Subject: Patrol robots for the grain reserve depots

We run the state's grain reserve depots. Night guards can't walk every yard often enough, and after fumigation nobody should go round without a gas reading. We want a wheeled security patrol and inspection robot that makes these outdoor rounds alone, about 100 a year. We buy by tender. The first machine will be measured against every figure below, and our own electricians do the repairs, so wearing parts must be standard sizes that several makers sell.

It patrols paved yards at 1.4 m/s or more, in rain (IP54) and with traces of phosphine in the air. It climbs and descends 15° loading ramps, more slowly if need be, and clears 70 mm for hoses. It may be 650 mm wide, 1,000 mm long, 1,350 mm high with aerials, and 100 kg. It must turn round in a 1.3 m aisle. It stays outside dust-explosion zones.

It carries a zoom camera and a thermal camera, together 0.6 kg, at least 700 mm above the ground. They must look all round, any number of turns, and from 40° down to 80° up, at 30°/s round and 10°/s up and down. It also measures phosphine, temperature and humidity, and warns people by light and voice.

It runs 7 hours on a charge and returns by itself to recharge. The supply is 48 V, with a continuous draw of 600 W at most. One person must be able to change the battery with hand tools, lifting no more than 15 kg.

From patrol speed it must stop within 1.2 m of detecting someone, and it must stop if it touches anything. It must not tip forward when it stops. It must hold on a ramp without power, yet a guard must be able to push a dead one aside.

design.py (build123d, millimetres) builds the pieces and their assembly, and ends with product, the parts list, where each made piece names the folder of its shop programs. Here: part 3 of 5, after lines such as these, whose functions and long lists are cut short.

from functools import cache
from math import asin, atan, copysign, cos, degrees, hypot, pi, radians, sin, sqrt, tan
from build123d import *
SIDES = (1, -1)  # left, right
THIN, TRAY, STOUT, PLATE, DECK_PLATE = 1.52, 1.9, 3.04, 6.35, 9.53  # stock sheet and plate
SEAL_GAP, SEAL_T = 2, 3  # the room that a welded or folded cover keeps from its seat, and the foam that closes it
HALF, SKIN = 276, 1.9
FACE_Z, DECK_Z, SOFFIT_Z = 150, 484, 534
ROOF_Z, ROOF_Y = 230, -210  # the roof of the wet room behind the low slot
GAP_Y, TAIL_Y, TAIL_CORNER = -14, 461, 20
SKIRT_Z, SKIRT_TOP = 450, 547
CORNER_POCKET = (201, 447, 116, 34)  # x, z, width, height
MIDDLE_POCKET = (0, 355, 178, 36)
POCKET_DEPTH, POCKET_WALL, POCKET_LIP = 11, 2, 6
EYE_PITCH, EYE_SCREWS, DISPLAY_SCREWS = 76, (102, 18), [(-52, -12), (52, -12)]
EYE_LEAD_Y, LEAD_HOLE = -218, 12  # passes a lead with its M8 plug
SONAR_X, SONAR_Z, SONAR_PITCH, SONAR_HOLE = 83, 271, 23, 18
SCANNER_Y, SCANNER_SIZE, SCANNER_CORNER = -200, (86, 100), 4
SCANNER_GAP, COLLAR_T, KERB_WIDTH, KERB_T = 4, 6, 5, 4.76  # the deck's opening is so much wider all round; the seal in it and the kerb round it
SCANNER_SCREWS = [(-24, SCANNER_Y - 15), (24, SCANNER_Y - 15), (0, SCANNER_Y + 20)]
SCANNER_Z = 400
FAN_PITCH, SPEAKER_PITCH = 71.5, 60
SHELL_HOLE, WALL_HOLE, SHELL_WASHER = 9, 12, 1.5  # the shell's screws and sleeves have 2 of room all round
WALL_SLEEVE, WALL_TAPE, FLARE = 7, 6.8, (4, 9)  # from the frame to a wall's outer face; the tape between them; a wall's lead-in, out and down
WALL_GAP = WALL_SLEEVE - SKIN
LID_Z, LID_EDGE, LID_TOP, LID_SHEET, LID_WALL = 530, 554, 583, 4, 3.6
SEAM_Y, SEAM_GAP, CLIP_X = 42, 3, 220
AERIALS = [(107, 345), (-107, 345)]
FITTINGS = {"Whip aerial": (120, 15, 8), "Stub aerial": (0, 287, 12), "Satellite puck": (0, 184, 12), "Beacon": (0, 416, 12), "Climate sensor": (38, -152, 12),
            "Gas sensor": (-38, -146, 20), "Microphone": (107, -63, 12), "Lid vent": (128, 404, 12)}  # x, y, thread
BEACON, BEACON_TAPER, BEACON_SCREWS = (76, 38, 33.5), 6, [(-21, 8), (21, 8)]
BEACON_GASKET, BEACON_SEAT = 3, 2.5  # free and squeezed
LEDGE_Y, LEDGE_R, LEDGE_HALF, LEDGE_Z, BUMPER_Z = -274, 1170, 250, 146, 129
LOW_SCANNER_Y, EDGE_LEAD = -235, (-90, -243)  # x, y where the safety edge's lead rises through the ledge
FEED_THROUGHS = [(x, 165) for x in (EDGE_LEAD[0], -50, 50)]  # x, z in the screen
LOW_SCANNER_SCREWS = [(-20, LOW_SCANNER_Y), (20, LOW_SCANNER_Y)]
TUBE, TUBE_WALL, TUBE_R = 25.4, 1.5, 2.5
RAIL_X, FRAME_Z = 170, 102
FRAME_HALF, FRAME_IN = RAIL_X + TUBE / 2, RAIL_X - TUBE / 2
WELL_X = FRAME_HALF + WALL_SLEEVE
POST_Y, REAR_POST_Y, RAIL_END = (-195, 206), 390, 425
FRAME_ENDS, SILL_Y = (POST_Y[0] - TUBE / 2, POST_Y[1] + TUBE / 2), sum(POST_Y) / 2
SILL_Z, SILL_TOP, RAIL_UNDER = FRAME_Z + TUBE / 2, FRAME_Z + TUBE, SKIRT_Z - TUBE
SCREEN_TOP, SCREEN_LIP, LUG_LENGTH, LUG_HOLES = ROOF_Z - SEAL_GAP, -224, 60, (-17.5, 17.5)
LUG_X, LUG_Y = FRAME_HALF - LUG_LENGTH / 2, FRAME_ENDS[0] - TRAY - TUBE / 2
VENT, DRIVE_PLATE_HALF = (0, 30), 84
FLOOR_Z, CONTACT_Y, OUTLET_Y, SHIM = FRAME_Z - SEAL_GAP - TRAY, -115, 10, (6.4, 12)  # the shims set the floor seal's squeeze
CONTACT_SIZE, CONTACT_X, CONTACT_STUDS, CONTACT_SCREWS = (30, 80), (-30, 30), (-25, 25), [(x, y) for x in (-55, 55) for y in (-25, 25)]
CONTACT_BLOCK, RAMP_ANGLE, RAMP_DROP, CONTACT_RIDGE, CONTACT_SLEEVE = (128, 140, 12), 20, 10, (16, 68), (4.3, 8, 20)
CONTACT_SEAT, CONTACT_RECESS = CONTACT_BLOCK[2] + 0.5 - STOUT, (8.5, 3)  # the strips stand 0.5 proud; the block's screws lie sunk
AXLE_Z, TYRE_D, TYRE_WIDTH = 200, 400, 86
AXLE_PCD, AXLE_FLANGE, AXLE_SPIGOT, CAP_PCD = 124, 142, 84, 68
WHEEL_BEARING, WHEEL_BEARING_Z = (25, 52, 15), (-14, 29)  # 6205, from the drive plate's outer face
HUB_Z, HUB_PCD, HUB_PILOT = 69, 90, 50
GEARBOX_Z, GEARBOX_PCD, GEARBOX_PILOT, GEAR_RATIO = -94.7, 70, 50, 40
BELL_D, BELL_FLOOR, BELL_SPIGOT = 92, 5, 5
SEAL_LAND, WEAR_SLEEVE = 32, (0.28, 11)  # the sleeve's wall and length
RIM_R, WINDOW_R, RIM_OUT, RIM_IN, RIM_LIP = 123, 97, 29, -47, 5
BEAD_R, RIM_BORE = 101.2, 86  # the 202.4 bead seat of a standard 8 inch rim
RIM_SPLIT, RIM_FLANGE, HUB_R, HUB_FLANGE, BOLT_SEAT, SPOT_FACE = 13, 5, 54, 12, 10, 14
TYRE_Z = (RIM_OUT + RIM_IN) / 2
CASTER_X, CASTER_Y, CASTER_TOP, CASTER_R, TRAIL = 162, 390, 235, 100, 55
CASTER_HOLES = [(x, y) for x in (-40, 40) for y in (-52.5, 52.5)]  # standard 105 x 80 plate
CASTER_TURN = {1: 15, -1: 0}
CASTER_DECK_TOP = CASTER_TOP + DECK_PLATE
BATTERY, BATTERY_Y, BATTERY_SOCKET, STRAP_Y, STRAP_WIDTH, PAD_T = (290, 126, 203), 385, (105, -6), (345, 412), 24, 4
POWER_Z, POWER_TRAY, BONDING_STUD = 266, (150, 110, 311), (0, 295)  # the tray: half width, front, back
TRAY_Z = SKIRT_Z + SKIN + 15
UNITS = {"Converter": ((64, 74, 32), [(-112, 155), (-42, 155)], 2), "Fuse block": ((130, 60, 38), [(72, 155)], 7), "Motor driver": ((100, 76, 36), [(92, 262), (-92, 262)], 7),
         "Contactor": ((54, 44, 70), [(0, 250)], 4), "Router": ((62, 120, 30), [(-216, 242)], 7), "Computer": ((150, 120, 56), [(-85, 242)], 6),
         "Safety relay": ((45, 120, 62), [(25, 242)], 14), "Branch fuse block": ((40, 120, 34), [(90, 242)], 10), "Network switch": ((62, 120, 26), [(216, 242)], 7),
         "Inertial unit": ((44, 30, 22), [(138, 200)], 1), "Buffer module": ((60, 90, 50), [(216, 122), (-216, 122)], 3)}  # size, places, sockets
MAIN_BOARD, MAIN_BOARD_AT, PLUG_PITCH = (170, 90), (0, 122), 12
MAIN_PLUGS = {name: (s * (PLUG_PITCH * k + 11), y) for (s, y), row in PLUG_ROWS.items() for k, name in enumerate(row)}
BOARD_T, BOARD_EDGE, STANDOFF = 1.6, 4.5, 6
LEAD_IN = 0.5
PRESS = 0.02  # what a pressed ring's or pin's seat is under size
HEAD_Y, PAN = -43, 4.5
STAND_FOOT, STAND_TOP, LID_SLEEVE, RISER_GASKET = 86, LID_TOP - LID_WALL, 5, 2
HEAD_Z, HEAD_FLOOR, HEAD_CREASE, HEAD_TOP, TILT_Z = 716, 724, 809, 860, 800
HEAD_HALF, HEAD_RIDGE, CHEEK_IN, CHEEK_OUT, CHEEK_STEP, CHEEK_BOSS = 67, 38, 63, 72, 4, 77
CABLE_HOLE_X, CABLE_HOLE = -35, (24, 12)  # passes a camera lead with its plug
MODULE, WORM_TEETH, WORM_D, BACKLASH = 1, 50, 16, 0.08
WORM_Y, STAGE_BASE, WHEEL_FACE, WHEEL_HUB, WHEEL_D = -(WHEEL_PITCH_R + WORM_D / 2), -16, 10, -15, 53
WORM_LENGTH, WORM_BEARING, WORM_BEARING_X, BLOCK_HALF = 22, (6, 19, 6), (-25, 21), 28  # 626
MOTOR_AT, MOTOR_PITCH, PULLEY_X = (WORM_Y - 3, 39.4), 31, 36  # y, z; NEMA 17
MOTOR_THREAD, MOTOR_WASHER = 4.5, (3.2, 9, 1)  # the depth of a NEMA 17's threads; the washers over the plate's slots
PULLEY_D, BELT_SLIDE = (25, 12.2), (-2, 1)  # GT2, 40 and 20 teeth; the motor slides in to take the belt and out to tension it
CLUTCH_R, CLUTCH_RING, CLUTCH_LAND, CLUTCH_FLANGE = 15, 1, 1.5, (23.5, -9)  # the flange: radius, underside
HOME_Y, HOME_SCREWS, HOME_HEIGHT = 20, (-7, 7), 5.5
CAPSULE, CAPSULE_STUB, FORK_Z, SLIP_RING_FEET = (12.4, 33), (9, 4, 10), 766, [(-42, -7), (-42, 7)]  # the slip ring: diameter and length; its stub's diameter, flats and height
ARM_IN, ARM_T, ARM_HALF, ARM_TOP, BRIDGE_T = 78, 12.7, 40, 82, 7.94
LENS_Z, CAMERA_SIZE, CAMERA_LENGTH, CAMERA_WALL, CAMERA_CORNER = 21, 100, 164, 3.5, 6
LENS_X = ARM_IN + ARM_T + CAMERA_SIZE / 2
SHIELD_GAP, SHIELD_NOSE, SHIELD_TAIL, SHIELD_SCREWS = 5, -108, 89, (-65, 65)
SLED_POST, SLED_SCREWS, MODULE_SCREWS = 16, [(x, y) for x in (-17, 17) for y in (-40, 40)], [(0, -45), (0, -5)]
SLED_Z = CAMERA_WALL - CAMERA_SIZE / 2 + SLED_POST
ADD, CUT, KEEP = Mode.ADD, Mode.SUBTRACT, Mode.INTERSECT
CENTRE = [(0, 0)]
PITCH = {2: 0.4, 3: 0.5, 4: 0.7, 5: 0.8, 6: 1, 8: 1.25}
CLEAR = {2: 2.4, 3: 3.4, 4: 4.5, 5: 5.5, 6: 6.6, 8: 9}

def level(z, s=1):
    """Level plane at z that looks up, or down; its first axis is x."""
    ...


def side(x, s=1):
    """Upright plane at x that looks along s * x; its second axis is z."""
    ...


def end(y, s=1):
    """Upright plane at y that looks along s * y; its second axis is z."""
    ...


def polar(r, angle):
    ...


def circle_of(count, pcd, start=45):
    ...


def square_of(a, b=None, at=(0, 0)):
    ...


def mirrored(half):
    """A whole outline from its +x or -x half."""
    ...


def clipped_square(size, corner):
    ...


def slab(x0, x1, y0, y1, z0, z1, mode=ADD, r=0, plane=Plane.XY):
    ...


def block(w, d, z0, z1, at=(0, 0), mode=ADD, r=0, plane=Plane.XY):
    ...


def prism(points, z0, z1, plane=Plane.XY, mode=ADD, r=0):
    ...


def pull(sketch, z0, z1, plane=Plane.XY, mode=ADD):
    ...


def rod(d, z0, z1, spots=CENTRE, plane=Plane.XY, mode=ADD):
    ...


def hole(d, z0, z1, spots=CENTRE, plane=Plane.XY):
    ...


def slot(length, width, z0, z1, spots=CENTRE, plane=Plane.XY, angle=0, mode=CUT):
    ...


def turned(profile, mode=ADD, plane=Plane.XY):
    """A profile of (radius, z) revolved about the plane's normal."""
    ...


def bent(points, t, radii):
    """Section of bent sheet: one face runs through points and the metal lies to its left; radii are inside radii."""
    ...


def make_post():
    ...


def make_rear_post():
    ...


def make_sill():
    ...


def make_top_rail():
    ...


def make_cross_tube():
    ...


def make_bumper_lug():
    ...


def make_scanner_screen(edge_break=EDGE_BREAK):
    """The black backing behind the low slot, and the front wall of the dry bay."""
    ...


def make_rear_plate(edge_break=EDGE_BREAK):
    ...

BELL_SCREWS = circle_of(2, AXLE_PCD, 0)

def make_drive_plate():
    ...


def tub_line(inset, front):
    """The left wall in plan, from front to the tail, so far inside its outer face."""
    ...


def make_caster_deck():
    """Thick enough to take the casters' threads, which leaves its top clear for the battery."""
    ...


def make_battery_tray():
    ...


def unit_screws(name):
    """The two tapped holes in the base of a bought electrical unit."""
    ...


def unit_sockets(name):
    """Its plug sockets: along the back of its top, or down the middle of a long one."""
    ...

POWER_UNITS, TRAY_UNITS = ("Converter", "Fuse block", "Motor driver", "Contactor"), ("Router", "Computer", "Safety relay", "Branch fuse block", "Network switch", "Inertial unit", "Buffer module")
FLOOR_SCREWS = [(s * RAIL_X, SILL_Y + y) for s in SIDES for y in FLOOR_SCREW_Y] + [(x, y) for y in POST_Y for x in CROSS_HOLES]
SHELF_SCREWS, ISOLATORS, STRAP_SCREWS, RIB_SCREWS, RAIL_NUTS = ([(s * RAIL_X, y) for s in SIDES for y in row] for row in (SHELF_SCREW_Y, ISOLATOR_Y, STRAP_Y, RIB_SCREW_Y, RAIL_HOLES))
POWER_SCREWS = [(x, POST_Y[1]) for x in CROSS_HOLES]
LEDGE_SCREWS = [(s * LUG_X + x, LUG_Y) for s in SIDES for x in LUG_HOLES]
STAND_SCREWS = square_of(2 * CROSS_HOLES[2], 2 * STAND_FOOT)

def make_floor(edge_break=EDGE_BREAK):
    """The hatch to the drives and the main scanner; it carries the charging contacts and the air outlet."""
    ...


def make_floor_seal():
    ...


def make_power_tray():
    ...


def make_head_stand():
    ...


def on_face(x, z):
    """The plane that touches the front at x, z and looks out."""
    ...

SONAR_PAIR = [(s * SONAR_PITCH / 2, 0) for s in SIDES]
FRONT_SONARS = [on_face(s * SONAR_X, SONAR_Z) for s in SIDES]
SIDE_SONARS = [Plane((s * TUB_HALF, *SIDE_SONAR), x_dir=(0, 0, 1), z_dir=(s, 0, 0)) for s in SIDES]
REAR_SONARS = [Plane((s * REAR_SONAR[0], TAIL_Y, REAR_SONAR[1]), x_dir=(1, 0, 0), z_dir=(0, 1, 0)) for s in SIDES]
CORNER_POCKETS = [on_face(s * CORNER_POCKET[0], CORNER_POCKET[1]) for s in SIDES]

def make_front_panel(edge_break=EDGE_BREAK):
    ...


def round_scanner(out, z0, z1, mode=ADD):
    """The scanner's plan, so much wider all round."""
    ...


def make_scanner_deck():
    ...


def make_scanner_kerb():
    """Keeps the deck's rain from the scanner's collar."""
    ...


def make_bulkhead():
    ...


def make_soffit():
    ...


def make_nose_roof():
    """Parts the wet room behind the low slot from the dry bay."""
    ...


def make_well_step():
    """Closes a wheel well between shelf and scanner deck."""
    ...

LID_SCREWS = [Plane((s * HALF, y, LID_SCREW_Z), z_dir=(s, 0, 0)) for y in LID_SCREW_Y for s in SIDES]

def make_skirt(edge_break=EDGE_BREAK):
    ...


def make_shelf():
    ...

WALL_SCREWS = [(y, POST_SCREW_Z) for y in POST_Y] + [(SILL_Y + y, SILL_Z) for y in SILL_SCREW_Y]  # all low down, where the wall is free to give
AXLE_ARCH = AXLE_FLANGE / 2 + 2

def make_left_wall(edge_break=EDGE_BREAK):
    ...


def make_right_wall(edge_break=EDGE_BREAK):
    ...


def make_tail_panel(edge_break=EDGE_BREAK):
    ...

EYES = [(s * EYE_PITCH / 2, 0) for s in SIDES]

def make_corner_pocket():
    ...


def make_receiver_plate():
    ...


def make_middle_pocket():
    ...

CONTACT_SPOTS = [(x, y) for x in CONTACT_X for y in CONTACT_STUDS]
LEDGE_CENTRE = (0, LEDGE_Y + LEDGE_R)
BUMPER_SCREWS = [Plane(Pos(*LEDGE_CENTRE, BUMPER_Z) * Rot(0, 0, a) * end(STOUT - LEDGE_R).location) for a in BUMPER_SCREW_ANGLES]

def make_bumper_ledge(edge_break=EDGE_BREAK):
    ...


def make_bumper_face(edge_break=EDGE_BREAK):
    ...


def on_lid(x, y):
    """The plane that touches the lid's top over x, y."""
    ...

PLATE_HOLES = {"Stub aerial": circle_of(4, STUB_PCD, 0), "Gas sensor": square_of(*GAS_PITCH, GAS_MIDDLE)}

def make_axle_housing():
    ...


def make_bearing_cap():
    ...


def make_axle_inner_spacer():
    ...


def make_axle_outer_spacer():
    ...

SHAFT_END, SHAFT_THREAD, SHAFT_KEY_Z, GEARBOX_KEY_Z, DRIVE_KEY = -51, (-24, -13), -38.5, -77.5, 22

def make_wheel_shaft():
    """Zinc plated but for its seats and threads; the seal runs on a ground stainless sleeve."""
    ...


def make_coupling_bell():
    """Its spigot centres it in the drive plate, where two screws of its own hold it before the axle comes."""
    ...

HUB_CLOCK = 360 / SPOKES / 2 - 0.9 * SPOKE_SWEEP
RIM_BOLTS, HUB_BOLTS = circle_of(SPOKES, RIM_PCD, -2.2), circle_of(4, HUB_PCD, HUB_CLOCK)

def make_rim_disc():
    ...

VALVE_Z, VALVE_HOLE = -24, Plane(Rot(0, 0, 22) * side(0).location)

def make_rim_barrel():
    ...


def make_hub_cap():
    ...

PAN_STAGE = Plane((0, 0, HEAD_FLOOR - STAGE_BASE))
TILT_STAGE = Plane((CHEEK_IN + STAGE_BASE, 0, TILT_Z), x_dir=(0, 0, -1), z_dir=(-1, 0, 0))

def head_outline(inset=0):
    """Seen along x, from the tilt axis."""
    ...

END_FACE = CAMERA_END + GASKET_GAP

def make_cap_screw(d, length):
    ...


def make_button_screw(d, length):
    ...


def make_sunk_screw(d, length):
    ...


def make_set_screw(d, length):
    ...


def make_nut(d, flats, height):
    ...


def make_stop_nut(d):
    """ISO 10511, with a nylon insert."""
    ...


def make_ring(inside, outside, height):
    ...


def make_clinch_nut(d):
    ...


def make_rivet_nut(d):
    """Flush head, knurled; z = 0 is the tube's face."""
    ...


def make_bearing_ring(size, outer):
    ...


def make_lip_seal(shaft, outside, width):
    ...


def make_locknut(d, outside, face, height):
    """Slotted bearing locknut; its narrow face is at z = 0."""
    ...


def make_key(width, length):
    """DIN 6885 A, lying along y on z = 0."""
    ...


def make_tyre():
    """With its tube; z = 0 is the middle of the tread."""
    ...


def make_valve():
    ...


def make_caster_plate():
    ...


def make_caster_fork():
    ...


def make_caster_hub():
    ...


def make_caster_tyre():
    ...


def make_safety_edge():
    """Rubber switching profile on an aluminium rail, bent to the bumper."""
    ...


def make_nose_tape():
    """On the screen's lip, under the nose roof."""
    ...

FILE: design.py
def make_wall_seal():
    """Swelling tape on posts, sill and drive plate. It comes off the roll 2 thick, so the shell passes with 3 of room, and within an hour fills any gap of 3 to 7; drawn swollen."""
    flat, (front, back), low = TUBE / 2 - TUBE_R, POST_Y, FRAME_Z + TUBE_R
    with BuildPart() as seal:
        for y0, y1, z0, z1 in ((front, back, low, SILL_TOP - TUBE_R), (front - flat, front + flat, low, ROOF_Z + 1), (ROOF_Y - 4, front, ROOF_Z - 10, ROOF_Z + 1),
                               (back - flat, back + flat, low, CASTER_DECK_TOP), (-DRIVE_PLATE_HALF, DRIVE_PLATE_HALF, low, AXLE_Z)):
            slab(y0, y1, z0, z1, 0, WALL_TAPE, plane=side(0))
        rod(2 * DRIVE_PLATE_HALF, 0, WALL_TAPE, [(0, AXLE_Z)], side(0))
        slab(-AXLE_ARCH, AXLE_ARCH, 0, AXLE_Z, 0, WALL_TAPE, CUT, plane=side(0))
        hole(2 * AXLE_ARCH, 0, WALL_TAPE, [(0, AXLE_Z)], side(0))
        hole(WALL_HOLE - 3, 0, WALL_TAPE, WALL_SCREWS, side(0))
    return seal.part


def make_deck_seal():
    """The same tape round the caster deck's edge."""
    with BuildPart() as tape:
        pull(bent(mirrored(tub_line(SKIN + WALL_GAP - WALL_TAPE, FRAME_ENDS[1] - TUBE_R)), WALL_TAPE, []), 0.25, DECK_PLATE - 0.25)
    return tape.part


def make_hood_seal():
    """Foam tape on a cheek's step."""
    with BuildPart() as tape:
        pull(bent(head_outline(STOUT + SEAL_GAP - SEAL_T), SEAL_T, [7 - STOUT - SEAL_GAP] * 4), 0.3, 3.3)
    return tape.part


def make_cable_bush():
    length, width = CABLE_HOLE
    with BuildPart() as bush:
        slot(length + 0.4, width + 0.4, 0, 5, angle=90, mode=ADD)
        slot(length - 2.4, width - 2.4, 0, 5, angle=90)
    return bush.part


def make_scanner_collar():
    """D profile of sponge rubber round the scanner, which deck and kerb squeeze by a third all round."""
    with BuildPart() as collar:
        round_scanner(COLLAR_T, -SKIN - 3, KERB_T + 1)
        chamfer(collar.edges().filter_by(Plane.XY), 2.5)
        round_scanner(0, -SKIN - 3, KERB_T + 1, CUT)
    return collar.part


# Bought gearmotor and coupling, in the drive's frame

MOTOR_AXIS = Plane((0, 0, GEARBOX_Z - 40), x_dir=(1, 0, 0), z_dir=(0, 1, 0))
MOTOR_Z = (92, 170, 198, 216)  # motor, brake, encoder, end
MOTOR_SIZE, LEVER_Z, WIRE_Y, STOP_Z = 80, (178, 182), 52, 112  # the release lever's faces; its wire, above the axis; the sheath stop's front face
STOP_SCREWS = [(x, STOP_Z + 22) for x in (-10, 10)]
MOTOR_TOP = end(MOTOR_SIZE / 2)


def make_gearbox_case():
    with BuildPart() as case:
        block(84, 84, GEARBOX_Z - 80, GEARBOX_Z, r=6)
        rod(GEARBOX_PILOT - 0.04, GEARBOX_Z, GEARBOX_Z + 3)
        rod(76, 42, MOTOR_Z[0] - 8, plane=MOTOR_AXIS)
        block(MOTOR_SIZE, MOTOR_SIZE, MOTOR_Z[0] - 8, MOTOR_Z[0], r=6, plane=MOTOR_AXIS)
        hole(25.1, GEARBOX_Z - 72, GEARBOX_Z + 3)
        hole(56.2, GEARBOX_Z - 62.1, GEARBOX_Z - 17.9)
        hole(14.1, 0, MOTOR_Z[0], plane=MOTOR_AXIS)
        hole(6, GEARBOX_Z - 12, GEARBOX_Z, circle_of(4, GEARBOX_PCD))
    return case.part


def make_gearbox_output():
    with BuildPart() as shaft:
        rod(25, GEARBOX_Z - 70, GEARBOX_Z + 4)
        rod(56, GEARBOX_Z - 62, GEARBOX_Z - 18)
        rod(20, GEARBOX_Z + 4, GEARBOX_KEY_Z + 12.5)
        slot(DRIVE_KEY, 6, -3.5, 1, [(0, GEARBOX_KEY_Z)], end(10), 90)
    return shaft.part


def make_gearbox_input():
    with BuildPart() as shaft:
        rod(14, 28.2, MOTOR_Z[0] - 4)
    return shaft.part


def make_drive_stator():
    with BuildPart() as stator:
        prism(clipped_square(MOTOR_SIZE, 10), *MOTOR_Z[:2])
        block(24, 24, MOTOR_Z[0] + 20, MOTOR_Z[0] + 44, (0, -40))  # plug socket
        hole(41, MOTOR_Z[0] + 11.9, MOTOR_Z[1] - 11.9)
        hole(14.1, *MOTOR_Z[:2])
        for s in SIDES:
            hole(4, -7, 0, STOP_SCREWS, side(s * MOTOR_SIZE / 2, s))
    return stator.part


def make_drive_rotor():
    with BuildPart() as rotor:
        rod(14, MOTOR_Z[0] - 4, MOTOR_Z[3] - 4)
        rod(40, MOTOR_Z[0] + 12, MOTOR_Z[1] - 12)
    return rotor.part


def make_drive_brake():
    """Clocked so that its release lever points up, along +y; 6 of pull toward the motor opens it."""
    with BuildPart() as brake:
        rod(72, *MOTOR_Z[1:3])
        slab(-5, 5, 30, WIRE_Y + 5, *LEVER_Z)
        slab(-1, 1, WIRE_Y - 1, WIRE_Y + 5, *LEVER_Z, CUT)  # the wire drops into a fork
        hole(14.2, *MOTOR_Z[1:3])
    return brake.part


def make_sheath_stop():
    """Made here: screwed to the motor's top, it holds a Bowden cable's adjuster in line with the brake's lever."""
    foot = MOTOR_SIZE / 2
    with BuildPart() as stop:
        pull(bent([(foot, STOP_Z + 30), (foot, STOP_Z), (WIRE_Y + 8, STOP_Z)], STOUT, [STOUT]), -17, 17, side(0))
        hole(CLEAR[4], 0, STOUT, STOP_SCREWS, MOTOR_TOP)
        hole(CLEAR[6], STOP_Z, STOP_Z + STOUT, [(0, WIRE_Y)])
    return stop.part


def make_cable_adjuster():
    """Its threaded end points along -z."""
    with BuildPart() as adjuster:
        turned([(1.2, -24), (3, -24), (3, 0), (4.5, 0), (4.5, 9), (2.6, 9), (2.6, 2), (1.2, 2)])
    return adjuster.part


def make_drive_encoder():
    with BuildPart() as encoder:
        rod(48, *MOTOR_Z[2:])
        block(16, 16, MOTOR_Z[2] + 3, MOTOR_Z[3] - 3, (0, -23))
        hole(14.2, MOTOR_Z[2], MOTOR_Z[3] - 3)
    return encoder.part


COUPLING_Z, JAW = -58, 12


def jaws(start, span, z0, z1, mode=ADD):
    for k in range(3):
        a = start + 120 * k
        prism([polar(10.5, a - span / 2), polar(27, a - span / 2), polar(27.5, a), polar(27, a + span / 2), polar(10.5, a + span / 2)], z0, z1, mode=mode)


def make_coupling_hub():
    """z = 0 is the middle of the jaws."""
    with BuildPart() as hub:
        rod(55, JAW / 2 + 1, JAW / 2 + 25)
        jaws(0, 36, -JAW / 2, JAW / 2 + 1)
        chamfer(hub.edges().group_by(Axis.Z)[0], 1)
        hole(20, JAW / 2, JAW / 2 + 25)
        slab(-3, 3, 0, 12.6, JAW / 2 + 1, JAW / 2 + 25, CUT)
        hole(5, 0, 28, [(0, SHAFT_KEY_Z - COUPLING_Z)], end(0))
    return hub.part


def make_coupling_spider():
    with BuildPart() as spider:
        rod(20.6, -JAW / 2, JAW / 2)
        for k in range(6):
            prism([polar(r, 60 * k + a) for r, a in ((10, 18), (27, 18), (27, 42), (10, 42))], -JAW / 2, JAW / 2)
    return spider.part


# Bought parts of the head

def make_worm_wheel():
    """A stock wheel, hobbed with a throat, so that the worm bears along a line: 160 MPa at the rated 4 N m, and 255 when the clutch slips, where bronze bears 425."""
    centre, rolling, lead, face, seat = -WORM_Y, MODULE * WORM_TEETH / 2, pi * MODULE, WHEEL_FACE / 2, CLUTCH_R + CLUTCH_RING
    throat, hob = WORM_D / 2 - MODULE, WORM_D / 2 + 1.25 * MODULE

    def flank(r, z, s):
        """How far round the hob's thread reaches at radius r and height z, as it rolls through."""
        reach = []
        for a in (radians(k / 4) for k in range(-120, 121)):
            out = centre - r * cos(a)
            if hypot(out, z) < hob + 0.001:
                thread = s * (lead / 4 + BACKLASH / 2 - (hypot(out, z) - WORM_D / 2) * tan(radians(20))) + lead * atan(z / out) / (2 * pi)
                reach.append(s * (a - (r * sin(a) - thread) / rolling))
        return polar(r, s * degrees(max(reach)))

    def gap(z):
        root, top = centre - sqrt(hob**2 - z**2), min(centre - sqrt(throat**2 - z**2), WHEEL_D / 2) + 0.2
        rise, fall = ([flank(r, z, s) for r in (root + 0.2, (root + top) / 2, top)] for s in SIDES)
        with BuildSketch(level(z)) as section:
            with BuildLine():
                ThreePointArc(*rise)
                Line(rise[2], fall[2])
                ThreePointArc(*fall[::-1])
                Line(fall[0], rise[0])
            make_face()
        return section.sketch

    with BuildPart() as space:
        loft([gap(k * (face + 0.1) / 3) for k in range(-3, 4)], ruled=True)
    with BuildPart() as wheel:
        turned([(seat + LEAD_IN, -face), (seat, LEAD_IN - face), (seat, face - CLUTCH_LAND), (CLUTCH_R + 0.03, face - CLUTCH_LAND), (CLUTCH_R + 0.03, face), (WHEEL_D / 2, face), (WHEEL_D / 2, -face)])
        Torus(centre, throat, mode=CUT)
        add([Rot(0, 0, (k + 0.5) * 360 / WORM_TEETH) * space.part for k in range(WORM_TEETH)], mode=CUT)
    return wheel.part


def make_stepper_case():
    """NEMA 17; the shaft points along +z from z = 0."""
    with BuildPart() as case:
        prism(clipped_square(42, 4), -40, 0)
        rod(22, 0, 2)
        rod(28, -51, -40)  # encoder
        hole(5.1, -48, 2)
        hole(26.6, -32.1, -7.9)
        hole(3, -MOTOR_THREAD, 0, square_of(MOTOR_PITCH))
    return case.part


def make_stepper_rotor():
    with BuildPart() as rotor:
        rod(5, -47, 23)
        rod(26, -32, -8)
        slab(2, 3, -3, 3, 8, 23, CUT)
    return rotor.part


PULLEY_SCREW = 11.5


@cache
def make_pulley(d, bore):
    with BuildPart() as pulley:
        rod(d, 1, 8)
        rod(d + 3.6, 0, 1)
        rod(d + 3.6, 8, 9)
        rod(15, 9, 14.5)
        hole(bore, 0, 15)
        hole(3, 0, 10, [(0, PULLEY_SCREW)], side(0))
    return pulley.part


def make_belt():
    with BuildPart() as belt:
        for grow, mode in ((1.3, ADD), (0, CUT)):
            with BuildSketch() as loop:
                with BuildLine():
                    big, small = (d / 2 + grow for d in PULLEY_D)
                    span = Vector(MOTOR_AT[0] - WORM_Y, MOTOR_AT[1])
                    way, lean = degrees(atan(-span.X / span.Y)) + 90, degrees(asin((big - small) / span.length))
                    at = lambda centre, r, angle: centre + Vector(polar(r, way + angle))
                    ThreePointArc(*[at(Vector(), big, a) for a in (90 - lean, 180, lean - 90)])
                    ThreePointArc(*[at(span, small, a) for a in (90 - lean, 0, lean - 90)])
                    for a in (90 - lean, lean - 90):
                        Line(at(Vector(), big, a), at(span, small, a))
                make_face()
            pull(loop.sketch, 1.5, 7.5, mode=mode)
    return belt.part


def make_home_switch():
    with BuildPart() as switch:
        slab(-10.5, 10.5, 2.5, 9.5, 0, 3)
        slab(-3.5, 3.5, -3, 9.5, 0, HOME_HEIGHT)
        hole(3.2, 0, 3, [(x, 6) for x in HOME_SCREWS])
    return switch.part


def make_slip_ring_case():
    """It hangs in the spindle's bore by its collar, with its leads downward; z = 0 is the spindle's top."""
    diameter, length = CAPSULE
    with BuildPart() as case:
        rod(diameter, -length, 0)
        rod(17, 0, 2)
        hole(6.1, 2 - length, 2)
    return case.part


def make_slip_ring_rotor():
    diameter, flats, height = CAPSULE_STUB
    with BuildPart() as rotor:
        rod(6, 2.2 - CAPSULE[1], height)
        rod(diameter, 2.2, height)
        for s in SIDES:
            slab(-diameter, diameter, s * flats / 2, s * diameter, 3, height, CUT)
    return rotor.part


def make_zoom_camera():
    with BuildPart() as camera:
        slab(-25, 25, -58, 24, SLED_Z, 30, r=3)
        rod(42, 58, 72, plane=end(0, -1))
        block(20, 8, 24, 28, plane=end(0))
        hole(3, SLED_Z, SLED_Z + 6, MODULE_SCREWS)
    return camera.part


def make_thermal_camera():
    with BuildPart() as camera:
        slab(-22, 22, -52, 6, SLED_Z, 22, r=3)
        turned([(0, 52), (16, 52), (16, 58), (21, 62), (21, 72), (0, 72)], plane=end(0, -1))
        block(20, 8, 6, 10, plane=end(0))
        hole(3, SLED_Z, SLED_Z + 6, MODULE_SCREWS)
    return camera.part


# Bought electrics

def make_unit(name, fins=0):
    """A boxed unit with plug sockets on its top."""
    (w, d, h), _, sockets = UNITS[name]
    with BuildPart() as unit:
        block(w, d, 0, h, r=3)
        for k in range(fins):
            block(w / fins / 2, d - 22, h - 8, h, ((k + 0.5) * w / fins - w / 2, -11), CUT)
        for spot in unit_sockets(name):
            block(*((16, min(d / sockets - 3, 10)) if d > 1.5 * w else (min(w / sockets - 3, 16), 10)), h, h + 6, spot)
        hole(4, 0, 8, unit_screws(name))
    return unit.part


def make_battery():
    (w, d, h), (x, y) = BATTERY, BATTERY_SOCKET
    with BuildPart() as battery:
        block(w, d, 0, h, r=5)
        block(36, 22, h, h + 16, (x, y), r=2)  # keyed power socket
        block(16, 12, h, h + 8, (-x, y), r=2)  # data socket
        pull(bent([(65, h), (65, h + 50), (-65, h + 50), (-65, h)], 10, [8, 8]), -10, 10, end(y, -1))  # carrying handle
    return battery.part


def make_battery_pad():
    with BuildPart() as pad:
        block(BATTERY[0] - 20, STRAP_WIDTH - 8, 0, PAD_T)
    return pad.part

def make_scanner_body():
    top = DECK_Z + 6 - SCANNER_Z
    with BuildPart() as scanner:
        round_scanner(0, 0, top)
        turned([(0, top), (42, top), (36, top + 32), (33, top + 36), (0, top + 36)], plane=Plane((0, SCANNER_Y + 7, 0)))
        rod(14, -10, 0, [(0, SCANNER_Y + 41)])
        hole(5, 0, 9, SCANNER_SCREWS)
    return scanner.part


def make_low_scanner():
    with BuildPart() as scanner:
        block(50, 50, 0, 33, r=3)
        turned([(0, 33), (23, 33), (21, 66), (19, 70), (0, 70)])
        hole(3, 0, 7, [(x, 0) for x, _ in LOW_SCANNER_SCREWS])
    return scanner.part


def make_sonar():
    with BuildPart() as sonar:
        block(48, 22, -20, -8, r=2)
        rod(16, -8, 1, SONAR_PAIR)
        hole(12, 0, 1, SONAR_PAIR)
    return sonar.part


def make_sonar_sleeve():
    with BuildPart() as grommet:
        turned([(7.75, -5), (9.6, -5), (9.6, -SKIN - 0.15), (SONAR_HOLE / 2, -SKIN - 0.15), (SONAR_HOLE / 2, 0), (10.8, 0), (10.3, 2), (7.75, 2)])
    return grommet.part


def make_grommet(bore, sheet):
    """Slit, so that it goes round a lead whose plug has passed the hole."""
    groove, lip = LEAD_HOLE / 2 + 0.1, LEAD_HOLE / 2 + 1.5
    with BuildPart() as grommet:
        turned([(bore / 2, -1.5), (lip, -1.5), (lip, 0), (groove, 0), (groove, sheet), (lip, sheet), (lip, sheet + 1.5), (bore / 2, sheet + 1.5)])
        slab(0, lip, -0.05, 0.05, -1.5, sheet + 1.5, CUT)
    return grommet.part


def make_contact_lug():
    with BuildPart() as lug:
        rod(9, 0, 0.8)
        slab(-2.5, 2.5, 0, 9, 0, 0.8)
        rod(5.6, 8, 17, [(0, 2.8)], end(0))
        hole(4.3, 0, 0.8)
    return lug.part


@cache
def make_barrel(thread, length, *head):
    """A panel-mounted part: a threaded barrel under z = 0, and a head of (radius, z) above it."""
    with BuildPart() as part:
        turned([(0, -length), (thread / 2, -length), (thread / 2, 0), *head, (0, head[-1][1])])
    return part.part


def make_main_switch():
    """A cam switch behind the wall, whose outer face is z = 0."""
    with BuildPart() as switch:
        block(44, 44, -SKIN - 32, -SKIN, r=4)
        rod(16, -SKIN, 6)
        rod(6, 6, 15)
        slab(2, 4, -3, 3, 7, 15, CUT)
    return switch.part


KNOB_SCREW = 11


def make_switch_knob():
    with BuildPart() as knob:
        turned([(0, 7), (6, 7), (6, 18), (13, 20), (14, 30), (10, 34), (0, 34)])
        hole(6.05, 7, 15)
        hole(3, 0, 7, [(0, KNOB_SCREW)], side(0))
    return knob.part


def make_brake_release():
    """It opens both brakes only while it is pulled, and its switch holds the drives off."""
    with BuildPart() as handle:
        add(make_barrel(16, 45, (12, 0), (12, 4), (4, 5), (4, 20)))
        slot(50, 14, 20, 30, mode=ADD)
    return handle.part


def make_display():
    with BuildPart() as display:
        slab(-57, 57, -7, 10, 0, 5, r=1)
        for x, y in DISPLAY_SCREWS:
            block(9, 10, 0, 1.5, (x, y + 1), r=1)
        hole(3.2, 0, 2, DISPLAY_SCREWS)
    return display.part


def make_fan():
    with BuildPart() as fan:
        block(80, 80, 0, 25, r=4)
        hole(76, 0, 25)
        rod(34, 0, 24)
        with Locations(*[Rot(0, 0, k * 360 / 7) * Pos(26, 0, 13) * Rot(40, 0, 0) for k in range(7)]):
            Box(20, 16, 1.2)
        with PolarLocations(0, 2):
            Box(79, 3, 2, align=(Align.CENTER, Align.CENTER, Align.MIN))
        hole(CLEAR[4], 0, 25, square_of(FAN_PITCH))
    return fan.part


def make_fan_filter():
    with BuildPart() as cover:
        block(84, 84, 0, 7, r=5)
        slot(60, 4, 0, 7, [(0, 7 * k) for k in range(-4, 5)])
        hole(CLEAR[4], 0, 7, square_of(FAN_PITCH))
    return cover.part


def make_loudspeaker():
    with BuildPart() as speaker:
        block(70, 70, 0, 6, r=5)
        turned([(0, 6), (32, 6), (20, 18), (20, 28), (0, 28)])
        turned([(0, 0), (29, 0), (9, 12), (0, 12)], CUT)
        hole(CLEAR[4], 0, 6, square_of(SPEAKER_PITCH))
    return speaker.part


def make_aerial_tube():
    with BuildPart() as tube:
        turned([(0, 100), (10, 100), (10, 603), (11.5, 603), (11.5, 622), (10, 624), (0, 624)])
    return tube.part


BEACON_FRONT = Plane(Pos(0, -BEACON[1] / 2) * Rot(-BEACON_TAPER, 0, 0) * end(0, -1).location)


def make_beacon():
    with BuildPart() as beacon:
        with BuildSketch() as foot:
            RectangleRounded(*BEACON[:2], 8)
        extrude(amount=BEACON[2], taper=BEACON_TAPER)
        fillet(beacon.edges().group_by(Axis.Z)[-1], 4)
        rod(12, -16, 0)
        hole(4, -8, 0, BEACON_SCREWS, BEACON_FRONT)
    return beacon.part


def make_climate_sensor():
    with BuildPart() as sensor:
        block(66, 88, 2, 10, r=6)
        fillet(sensor.edges().group_by(Axis.Z)[-1], 2)
        rod(22, 0, 2)
        rod(12, -14, 0)
        slot(16, 2, 8.5, 10, [(0, 10 + 4 * k) for k in range(-1, 2)])
    return sensor.part


# Placing

PLACED = {}
FLIP = Rot(180, 0, 0)
OUTDOOR = ("Caster bolt", "Bumper bolt", "Riser screw", "Head bolt", "Foot nut", "Mast pin", "Floor screw", "Wall screw", "Contact block screw", "Contact screw", "Fan screw", "Outlet screw", "Speaker screw",
           "Lid screw", "Clip screw", "Plate screw", "Display screw", "Receiver screw", "Shield screw", "Sled screw", "Hood screw", "Cheek screw", "Block screw", "Bridge screw", "Arm screw", "Scanner stud",
           "Riser tube screw", "Axle bolt", "Wheel bolt", "Rim screw", "Bell screw", "Safety edge screw", "Low scanner screw", "Contact nut", "Cheek pin")


def fit(name, piece, *places):
    """The copies of one piece; their places are kept for the lists in product."""
    PLACED[name] = [(piece, p.location if isinstance(p, Plane) else p) for p in places]
    return [place * piece for piece, place in PLACED[name]]


def at(frames, spots=CENTRE, z=0, turn=Location()):
    """Places at spots and height z in each of frames."""
    frames = frames if isinstance(frames, list) else [frames]
    return [(f.location if isinstance(f, Plane) else f) * Pos(x, y, z) * turn for f in frames for x, y in spots]


def within(frames, place):
    return [f * (place.location if isinstance(place, Plane) else place) for f in frames]


def every(*names):
    return [f"{name}-{k + 1}" for name in names for k in range(len(PLACED[name]))]


def share(k, *names):
    """The first or second half of the copies: left or right, pan or tilt."""
    return [copy for name in names for copy in every(name)[k * len(PLACED[name]) // 2:(k + 1) * len(PLACED[name]) // 2]]


def place_of(copy):
    name, _, number = copy.rpartition("-")
    return PLACED[name][int(number) - 1][1]


def way_of(place, axis=(0, 0, 1)):
    return [round(v, 5) for v in (place * Pos(axis)).position - place.position]


def paired(a, b, kind):
    """Each copy of a, joined to its copy of b."""
    first, second = every(a), every(b)
    return [[copy, second[k * len(second) // len(first)], kind] for k, copy in enumerate(first)]


def touching(a, b, kind):
    """Joins between the square-set copies of a and b that meet."""
    box = cache(lambda copy: (place_of(copy) * PLACED[copy.rpartition("-")[0]][0][0]).bounding_box())
    laps = lambda p, q: sorted(min(u, v) - max(s, t) for s, t, u, v in zip(box(p).min, box(q).min, box(p).max, box(q).max))
    return [[p, q, kind] for p in every(*a) for q in every(*b) if p != q and (q not in every(*a) or p < q) and laps(p, q)[0] > -0.01 and laps(p, q)[1] > 3]


def put(copies, way, travel=60):
    return {"put": copies if isinstance(copies, list) else [copies], "from": list(way), "travel": travel}


def moved(copies, *path):
    return {"put": copies if isinstance(copies, list) else [copies], "path": [list(p) for p in path]}


def along(copies, travel=40, axis=(0, 0, 1), beyond=()):
    """Steps that bring each copy in along its own axis; beyond: the rest of its way out."""
    ways = {}
    for copy in copies:
        ways.setdefault(tuple(way_of(place_of(copy), axis)), []).append(copy)
    return [moved(some, [round(travel * v, 3) for v in way], *beyond) if beyond else put(some, way, travel) for way, some in ways.items()]


def group(name, *steps):
    return {"group": name, "steps": list(steps)}


def thread(d, z0, z1, spots=CENTRE, male=False, pitch=None, plane=Plane.XY):
    ends = lambda x, y: [list(plane.from_local_coords((x, y, z))) for z in (z0, z1)]
    return [{"male": male, "d": d, "pitch": pitch or PITCH[d], "from": ends(x, y)[0], "to": ends(x, y)[1]} for x, y in spots]


def made(name, material, finish=None, **more):
    return {name: {"folder": name.lower().replace(" ", "_"), "material": material, **({"finish": finish} if finish else {}), **more}}


def bought(name, what, finish=None, grams=None, **more):
    return {name: {"bought": what, **({"finish": finish} if finish else {}), **({"grams": grams} if grams else {}), **more}}


def alike(what, *names):
    return {name: {"bought": what, **({"finish": "stainless steel"} if name in OUTDOOR else {})} for name in names}


def cable(d, colour, *corners, body="chassis", beyond=None, bend=4.5):
    """A cable along straight runs with round bends of so many diameters; beyond: (corner, body) from which it lies on another body."""
    corners = [Vector(c) for c in corners]
    runs = [b - a for a, b in zip(corners, corners[1:])]
    ways = [run.normalized() for run in runs]
    room = [run.length * (0.5 if 0 < k < len(runs) - 1 else 0.95) for k, run in enumerate(runs)]
    points = [(0, corners[0], ways[0])]
    for k in range(1, len(runs)):
        reach = min(bend * d * tan(radians(ways[k - 1].get_angle(ways[k])) / 2) + 2, room[k - 1] - 0.3, room[k] - 0.3)
        points += [(k, corners[k] - ways[k - 1] * reach, ways[k - 1]), (k, corners[k] + ways[k] * reach, ways[k])]
    points.append((len(runs), corners[-1], ways[-1]))
    on = lambda k: beyond[1] if beyond and k >= beyond[0] else body
    return {"d": d, "finish": colour if "steel" in colour else f"{colour} rubber", "through": [[on(k), [round(v, 2) for v in p], [round(v, 4) for v in way]] for k, p, way in points]}


def socket(name, k, z, copy=0):
    """From a unit's socket straight up to z."""
    (_, _, h), spots, _ = UNITS[name]
    x, y, _ = Vector(spots[copy]) + Vector(unit_sockets(name)[k])
    return [(x, y, UNIT_Z[name] + h + 6), (x, y, z)]


def plug(name, z=505):
    """From a plug of the controller board straight up to z."""
    x, y, _ = Vector(MAIN_BOARD_AT) + Vector(MAIN_PLUGS[name])
    return [(x, y, TRAY_Z + TRAY + STANDOFF + BOARD_T), (x, y, z)]


def lead(place, *depths, spot=(0, 0)):
    """Points behind a panel-mounted part."""
    return [tuple(at(place, [spot], -depth)[0].position) for depth in depths]


WORLD = Location()
DRIVES = [Pos(0, 0, AXLE_Z) * side(s * FRAME_HALF, s).location for s in SIDES]
GEARBOXES = [place * Rot(0, 0, -90 * s) for place, s in zip(DRIVES, SIDES)]  # the motors lie level and point back
MOTORS = within(GEARBOXES, MOTOR_AXIS)
BRAKES = [place * Rot(0, 0, 90 * s) for place, s in zip(MOTORS, SIDES)]
WHEELS = within(DRIVES, Pos(0, 0, HUB_Z) * Rot(0, 0, 45 - HUB_CLOCK))
CASTERS = [Pos(s * CASTER_X, CASTER_Y, 0) for s in SIDES]
FORKS = [place * Rot(0, 0, CASTER_TURN[s]) for place, s in zip(CASTERS, SIDES)]
CASTER_WHEELS = within(FORKS, Pos(0, TRAIL, CASTER_R) * side(0).location)
POSTS = [Pos(s * RAIL_X, y, FRAME_Z) * Rot(0, 0, 90 - 90 * s) for s in SIDES for y in POST_Y]
CROSS_TUBES = [*[Pos(0, y, SILL_Z) * FLIP for y in POST_Y], *[Pos(0, HEAD_Y + s * STAND_FOOT, SKIRT_Z - TUBE / 2) for s in SIDES], Pos(0, POST_Y[1], POWER_Z - TUBE / 2)]
WALL_PLACES = [place for s in SIDES for place in at(side(s * FRAME_HALF, s), [(s * y, z) for y, z in WALL_SCREWS])]
TAIL = end(TAIL_Y).location
CONTACTS, OUTLET = at(WORLD, [(0, CONTACT_Y), (0, OUTLET_Y)], FLOOR_Z, FLIP)
MIDDLE = on_face(*MIDDLE_POCKET[:2]).location
POCKET_BACK = -POCKET_DEPTH - POCKET_WALL
EYE_FACE = THIN - POCKET_DEPTH
SONARS = FRONT_SONARS + SIDE_SONARS + REAR_SONARS
BEDDING = 0.08  # sealant under what is screwed to the lid
UNDER_LID = -LID_WALL - BEDDING - 0.05
UNDER_PLATE = UNDER_LID - THIN
UNIT_Z = {**dict.fromkeys(POWER_UNITS, POWER_Z + STOUT), **dict.fromkeys(TRAY_UNITS, TRAY_Z + TRAY)}
UNIT_PLACES = {name: at(WORLD, UNITS[name][1], UNIT_Z[name]) for name in UNITS}
PEDESTAL = Pos(0, HEAD_Y, 0)
HEAD = PEDESTAL * Rot(0, 0, PAN)
STAGES = [HEAD * PAN_STAGE.location, HEAD * TILT_STAGE.location]
WORMS = within(STAGES, Pos(0, WORM_Y, 0) * side(0).location)
WORM_WHEELS = [PEDESTAL * PAN_STAGE.location, STAGES[1]]
WORM_SHAFTS = [WORMS[0] * Rot(0, 0, WORM_TEETH * PAN), WORMS[1]]
STEPPERS = within(STAGES, Pos(0, *MOTOR_AT) * side(BLOCK_HALF).location)
TILT = HEAD * Pos(0, 0, TILT_Z)
TILT_SHAFT = TILT * Plane((0, 0, 0), x_dir=(0, 0, -1), z_dir=(1, 0, 0)).location
CHEEKS = [TILT * side(s * CHEEK_IN, s).location for s in SIDES]
ARMS = [TILT * side(s * ARM_IN, s).location for s in SIDES]
LENSES = [TILT * Pos(s * LENS_X, 0, LENS_Z) for s in SIDES]
HOUSINGS = [place * Rot(0, 0, 90 - 90 * s) for place, s in zip(LENSES, SIDES)]
FRONTS, BACKS = (within(LENSES, end(s * END_FACE, s)) for s in (-1, 1))
SHIELD_POSTS = [p for h in HOUSINGS for p in at(h * level(CAMERA_SIZE / 2).location, [(0, y) for y in SHIELD_SCREWS]) + at(h * side(CAMERA_SIZE / 2).location, [(y, 0) for y in SHIELD_SCREWS])]
CONTACT_PLACES, TERMINALS = at(CONTACTS, [(x, 0) for x in CONTACT_X], CONTACT_SEAT), at(CONTACTS, CONTACT_SPOTS, CONTACT_SEAT, FLIP)
LUGS = [CONTACT_SLEEVE[2] + 1 + 0.8 * (y < 0) for _, y in CONTACT_SPOTS]  # the top of each terminal's washer, or of the lug on a rear one
SCREEN = end(FRAME_ENDS[0] - TRAY, -1)

if __name__ == "__main__":
    CLIPS = [on_lid(s * CLIP_X, SEAM_Y).offset(BEDDING) for s in SIDES]
    AERIAL_PLACES = [on_lid(*spot).offset(BEDDING) for spot in AERIALS]
    FITTED = {name: on_lid(x, y).offset(BEDDING) for name, (x, y, _) in FITTINGS.items()}
    PLATE_SCREW_PLACES = [place for name, spots in PLATE_HOLES.items() for place in at(FITTED[name], spots)]
    BEACON_PLACE = FITTED["Beacon"].offset(BEACON_SEAT).location
    assembly = Compound(children=[
        *fit("Post", make_post(), *POSTS),  # Post
        *fit("Sill", make_sill(), *[Pos(s * RAIL_X, SILL_Y, SILL_Z) * Rot(0, 0, 90 - 90 * s) for s in SIDES]),  # Sill
        *fit("Top rail", make_top_rail(), *at(WORLD, [(s * RAIL_X, 0) for s in SIDES], SKIRT_Z - TUBE / 2)),  # Top rail
        *fit("Rear post", make_rear_post(), *[Pos(s * RAIL_X, REAR_POST_Y, CASTER_DECK_TOP) * Rot(0, 0, -90) for s in SIDES]),  # Rear post
        *fit("Cross tube", make_cross_tube(), *CROSS_TUBES),  # Cross tube
        *fit("Drive plate", make_drive_plate(), *DRIVES),  # Drive plate
        *fit("Caster deck", make_caster_deck(), Pos(0, 0, CASTER_TOP)),  # Caster deck
        *fit("Battery tray", make_battery_tray(), Pos(0, BATTERY_Y, CASTER_DECK_TOP)),  # Battery tray
        *fit("Rear plate", make_rear_plate(), end(FRAME_ENDS[1])),  # Rear plate
        *fit("Scanner screen", make_scanner_screen(), WORLD),  # Scanner screen
        *fit("Bumper lug", make_bumper_lug(), *at(WORLD, [(s * LUG_X, LUG_Y) for s in SIDES], LEDGE_Z + STOUT + TUBE / 2)),  # Bumper lug
        *fit("Small rivet nut", make_rivet_nut(5), *WALL_PLACES, *at(WORLD, RAIL_NUTS, SKIRT_Z)),  # Small rivet nut
        *fit("Large rivet nut", make_rivet_nut(6), *at(WORLD, LEDGE_SCREWS, LEDGE_Z + STOUT, FLIP), *at(WORLD, FLOOR_SCREWS, FRAME_Z, FLIP), *at(WORLD, POWER_SCREWS, POWER_Z), *at(PEDESTAL, STAND_SCREWS, SKIRT_Z)),  # Large rivet nut
        *fit("Wall seal", make_wall_seal(), Pos(FRAME_HALF, 0, 0), Pos(-FRAME_HALF - WALL_TAPE, 0, 0)),  # Wall seal
        *fit("Deck seal", make_deck_seal(), Pos(0, 0, CASTER_TOP)),  # Deck seal
        *fit("Nose tape", make_nose_tape(), Pos(0, 0, SCREEN_TOP)),  # Nose tape
        *fit("Seal shim", make_ring(*SHIM, SEAL_GAP), *at(WORLD, FLOOR_SCREWS, FLOOR_Z + TRAY)),  # Seal shim
        *fit("Floor", make_floor(), Pos(0, 0, FLOOR_Z)),  # Floor
        *fit("Floor seal", make_floor_seal(), Pos(0, 0, FLOOR_Z + TRAY)),  # Floor seal
        *fit("Feed-through", make_barrel(12, 14, (8, 0), (8, 3), (5, 3), (5, 12)), *at(SCREEN, FEED_THROUGHS)),  # Feed-through
        *fit("Feed-through nut", make_nut(12, 15, 4), *at(SCREEN, FEED_THROUGHS, -TRAY, FLIP)),  # Feed-through nut
        *fit("Ledge grommet", make_grommet(2.9, STOUT), Pos(*EDGE_LEAD, LEDGE_Z)),  # Ledge grommet
        *fit("Grommet", make_grommet(2.4, SKIN), *[Pos(0, EYE_LEAD_Y, CORNER_POCKET[1]) * side(s * (WELL_X - SKIN), s).location for s in SIDES]),  # Grommet
        *fit("Power tray", make_power_tray(), Pos(0, 0, POWER_Z)),  # Power tray
        *fit("Power tray screw", make_cap_screw(6, 16), *at(WORLD, POWER_SCREWS, POWER_Z + STOUT)),  # Power tray screw
        *fit("Bonding stud", make_ring(0, 4, 10), Pos(*BONDING_STUD, POWER_Z)),  # Bonding stud
        *fit("Bonding nut", make_stop_nut(4), Pos(*BONDING_STUD, POWER_Z + STOUT)),  # Bonding nut
        *fit("Floor screw", make_button_screw(6, 16), *at(WORLD, FLOOR_SCREWS, FLOOR_Z, FLIP)),  # Floor screw
        *fit("Head stand", make_head_stand(), *at(PEDESTAL, z=SKIRT_Z)),  # Head stand
        *fit("Stand screw", make_cap_screw(6, 16), *at(PEDESTAL, STAND_SCREWS, SKIRT_Z + STOUT)),  # Stand screw
        *fit("Axle housing", make_axle_housing(), *DRIVES),  # Axle housing
        *fit("Axle seal", make_lip_seal(SEAL_LAND, 47, 7), *at(DRIVES, z=52, turn=FLIP)),  # Axle seal
        *fit("Axle bearing outer ring", make_bearing_ring(WHEEL_BEARING, True), *[d * Pos(0, 0, z) for d in DRIVES for z in WHEEL_BEARING_Z]),  # Axle bearing outer ring
        *fit("Axle bearing inner ring", make_bearing_ring(WHEEL_BEARING, False), *[d * Pos(0, 0, z) for d in DRIVES for z in WHEEL_BEARING_Z]),  # Axle bearing inner ring
        *fit("Axle outer spacer", make_axle_outer_spacer(), *at(DRIVES, z=WHEEL_BEARING_Z[0] + WHEEL_BEARING[2])),  # Axle outer spacer
        *fit("Axle inner spacer", make_axle_inner_spacer(), *at(DRIVES, z=WHEEL_BEARING_Z[0] + WHEEL_BEARING[2])),  # Axle inner spacer
        *fit("Bearing cap", make_bearing_cap(), *at(DRIVES, z=WHEEL_BEARING_Z[0])),  # Bearing cap
        *fit("Cap screw", make_button_screw(4, 10), *at(DRIVES, circle_of(4, CAP_PCD, 0), WHEEL_BEARING_Z[0] - STOUT, FLIP)),  # Cap screw
        *fit("Wheel shaft", make_wheel_shaft(), *DRIVES),  # Wheel shaft
        *fit("Wear sleeve", make_ring(SEAL_LAND - PRESS, SEAL_LAND + 2 * WEAR_SLEEVE[0], WEAR_SLEEVE[1]), *at(DRIVES, z=HUB_Z - 13 - WEAR_SLEEVE[1])),  # Wear sleeve
        *fit("Axle locknut", make_locknut(25, 38, 32, 7), *at(DRIVES, z=WHEEL_BEARING_Z[0], turn=FLIP)),  # Axle locknut
        *fit("Drive key", make_key(6, DRIVE_KEY), *[d * Pos(0, 6.5, z) * end(0).location for d in DRIVES for z in (SHAFT_KEY_Z, GEARBOX_KEY_Z)]),  # Drive key
        *fit("Coupling hub", make_coupling_hub(), *[d * Pos(0, 0, COUPLING_Z) * turn for d in DRIVES for turn in (WORLD, Rot(0, 180, 0))]),  # Coupling hub
        *fit("Coupling spider", make_coupling_spider(), *at(DRIVES, z=COUPLING_Z)),  # Coupling spider
        *fit("Coupling set screw", make_set_screw(5, 12), *[d * Pos(0, 24.5, COUPLING_Z + s * (SHAFT_KEY_Z - COUPLING_Z)) * end(0).location for d in DRIVES for s in SIDES]),  # Coupling set screw
        *fit("Coupling bell", make_coupling_bell(), *DRIVES),  # Coupling bell
        *fit("Bell screw", make_sunk_screw(5, 16), *at(DRIVES, BELL_SCREWS)),  # Bell screw
        *fit("Gearbox screw", make_cap_screw(6, 16), *at(DRIVES, circle_of(4, GEARBOX_PCD), GEARBOX_Z + BELL_FLOOR)),  # Gearbox screw
        *fit("Axle bolt", make_cap_screw(8, 25), *at(DRIVES, circle_of(4, AXLE_PCD), 10)),  # Axle bolt
        *fit("Gearbox case", make_gearbox_case(), *GEARBOXES),  # Gearbox case
        *fit("Gearbox output", make_gearbox_output(), *DRIVES),  # Gearbox output
        *fit("Gearbox input", make_gearbox_input(), *MOTORS),  # Gearbox input
        *fit("Drive stator", make_drive_stator(), *MOTORS),  # Drive stator
        *fit("Drive rotor", make_drive_rotor(), *MOTORS),  # Drive rotor
        *fit("Drive brake", make_drive_brake(), *BRAKES),  # Drive brake
        *fit("Sheath stop", make_sheath_stop(), *BRAKES),  # Sheath stop
        *fit("Sheath stop screw", make_button_screw(4, 8), *at(within(BRAKES, MOTOR_TOP), STOP_SCREWS, STOUT)),  # Sheath stop screw
        *fit("Cable adjuster", make_cable_adjuster(), *at(BRAKES, [(0, WIRE_Y)], STOP_Z - 9, FLIP)),  # Cable adjuster
        *fit("Adjuster nut", make_nut(6, 10, 3), *[b * Pos(0, WIRE_Y, z) * turn for b in BRAKES for z, turn in ((STOP_Z, FLIP), (STOP_Z + STOUT, WORLD))]),  # Adjuster nut
        *fit("Cable nipple", make_ring(1.6, 6, 6), *at(BRAKES, [(0, WIRE_Y)], LEVER_Z[1])),  # Cable nipple
        *fit("Drive encoder", make_drive_encoder(), *MOTORS),  # Drive encoder
        *fit("Rim disc", make_rim_disc(), *WHEELS),  # Rim disc
        *fit("Rim barrel", make_rim_barrel(), *WHEELS),  # Rim barrel
        *fit("Rim screw", make_cap_screw(4, 12), *at(WHEELS, RIM_BOLTS, RIM_SPLIT - RIM_FLANGE, FLIP)),  # Rim screw
        *fit("Tyre", make_tyre(), *at(WHEELS, z=TYRE_Z)),  # Tyre
        *fit("Tyre valve", make_valve(), *at(within(WHEELS, VALVE_HOLE), [(0, VALVE_Z)], BEAD_R, FLIP)),  # Tyre valve
        *fit("Wheel bolt", make_cap_screw(8, 20), *at(WHEELS, HUB_BOLTS, BOLT_SEAT)),  # Wheel bolt
        *fit("Hub cap", make_hub_cap(), *at(WHEELS, z=RIM_OUT - 7)),  # Hub cap
        *fit("Caster plate", make_caster_plate(), *CASTERS),  # Caster plate
        *fit("Caster fork", make_caster_fork(), *FORKS),  # Caster fork
        *fit("Caster hub", make_caster_hub(), *CASTER_WHEELS),  # Caster hub
        *fit("Caster tyre", make_caster_tyre(), *CASTER_WHEELS),  # Caster tyre
        *fit("Caster bolt", make_cap_screw(8, 12), *at(CASTERS, CASTER_HOLES, CASTER_TOP - 4, FLIP)),  # Caster bolt
        *fit("Bumper ledge", make_bumper_ledge(), Pos(0, 0, LEDGE_Z)),  # Bumper ledge
        *fit("Bumper face", make_bumper_face(), WORLD),  # Bumper face
        *fit("Safety edge", make_safety_edge(), Pos(*LEDGE_CENTRE, BUMPER_Z)),  # Safety edge
        *fit("Safety edge screw", make_cap_screw(5, 12), *BUMPER_SCREWS),  # Safety edge screw
        *fit("Bumper bolt", make_cap_screw(6, 16), *at(WORLD, LEDGE_SCREWS, LEDGE_Z, FLIP)),  # Bumper bolt
        *fit("Low scanner", make_low_scanner(), Pos(0, LOW_SCANNER_Y, LEDGE_Z + STOUT)),  # Low scanner
        *fit("Low scanner screw", make_cap_screw(3, 8), *at(WORLD, LOW_SCANNER_SCREWS, LEDGE_Z, FLIP)),  # Low scanner screw
        *fit("Front panel", make_front_panel(), WORLD),  # Front panel
        *fit("Scanner deck", make_scanner_deck(), Pos(0, 0, DECK_Z - SKIN)),  # Scanner deck
        *fit("Scanner kerb", make_scanner_kerb(), Pos(0, 0, DECK_Z)),  # Scanner kerb
        *fit("Bulkhead", make_bulkhead(), Pos(0, 0, DECK_Z)),  # Bulkhead
        *fit("Soffit", make_soffit(), Pos(0, 0, SOFFIT_Z)),  # Soffit
        *fit("Skirt", make_skirt(), WORLD),  # Skirt
        *fit("Shelf", make_shelf(), Pos(0, 0, SKIRT_Z)),  # Shelf
        *fit("Left wall", make_left_wall(), WORLD),  # Left wall
        *fit("Right wall", make_right_wall(), WORLD),  # Right wall
        *fit("Tail panel", make_tail_panel(), TAIL),  # Tail panel
        *fit("Nose roof", make_nose_roof(), Pos(0, 0, ROOF_Z)),  # Nose roof
        *fit("Well step", make_well_step(), *at(end(GAP_Y), [(s * ((WELL_X + HALF) / 2 - SKIN), 0) for s in SIDES])),  # Well step
        *fit("Wall sleeve", make_ring(5.3, 8, WALL_SLEEVE), *WALL_PLACES),  # Wall sleeve
        *fit("Shell washer", make_ring(5.3, 20, SHELL_WASHER), *at(WALL_PLACES, z=WALL_SLEEVE), *at(WORLD, SHELF_SCREWS, SKIRT_Z + SKIN)),  # Shell washer
        *fit("Wall screw", make_button_screw(5, 20), *at(WALL_PLACES, z=WALL_SLEEVE + SHELL_WASHER)),  # Wall screw
        *fit("Shelf screw", make_button_screw(5, 12), *at(WORLD, SHELF_SCREWS, SKIRT_Z + SKIN + SHELL_WASHER)),  # Shelf screw
        *fit("Skirt nut", make_clinch_nut(4), *at(LID_SCREWS, z=-SKIN, turn=FLIP)),  # Skirt nut
        *fit("Corner pocket", make_corner_pocket(), *CORNER_POCKETS),  # Corner pocket
        *fit("Middle pocket", make_middle_pocket(), MIDDLE),  # Middle pocket
        *fit("Receiver plate", make_receiver_plate(), *at(CORNER_POCKETS, z=-POCKET_DEPTH)),  # Receiver plate
        *fit("Receiver screw", make_button_screw(3, 10), *at(CORNER_POCKETS, square_of(*EYE_SCREWS), EYE_FACE)),  # Receiver screw

        *fit("Infrared receiver", make_barrel(8, 10, (7, 0), (7, 4), (4, 6)), *at(CORNER_POCKETS, EYES, EYE_FACE)),  # Infrared receiver
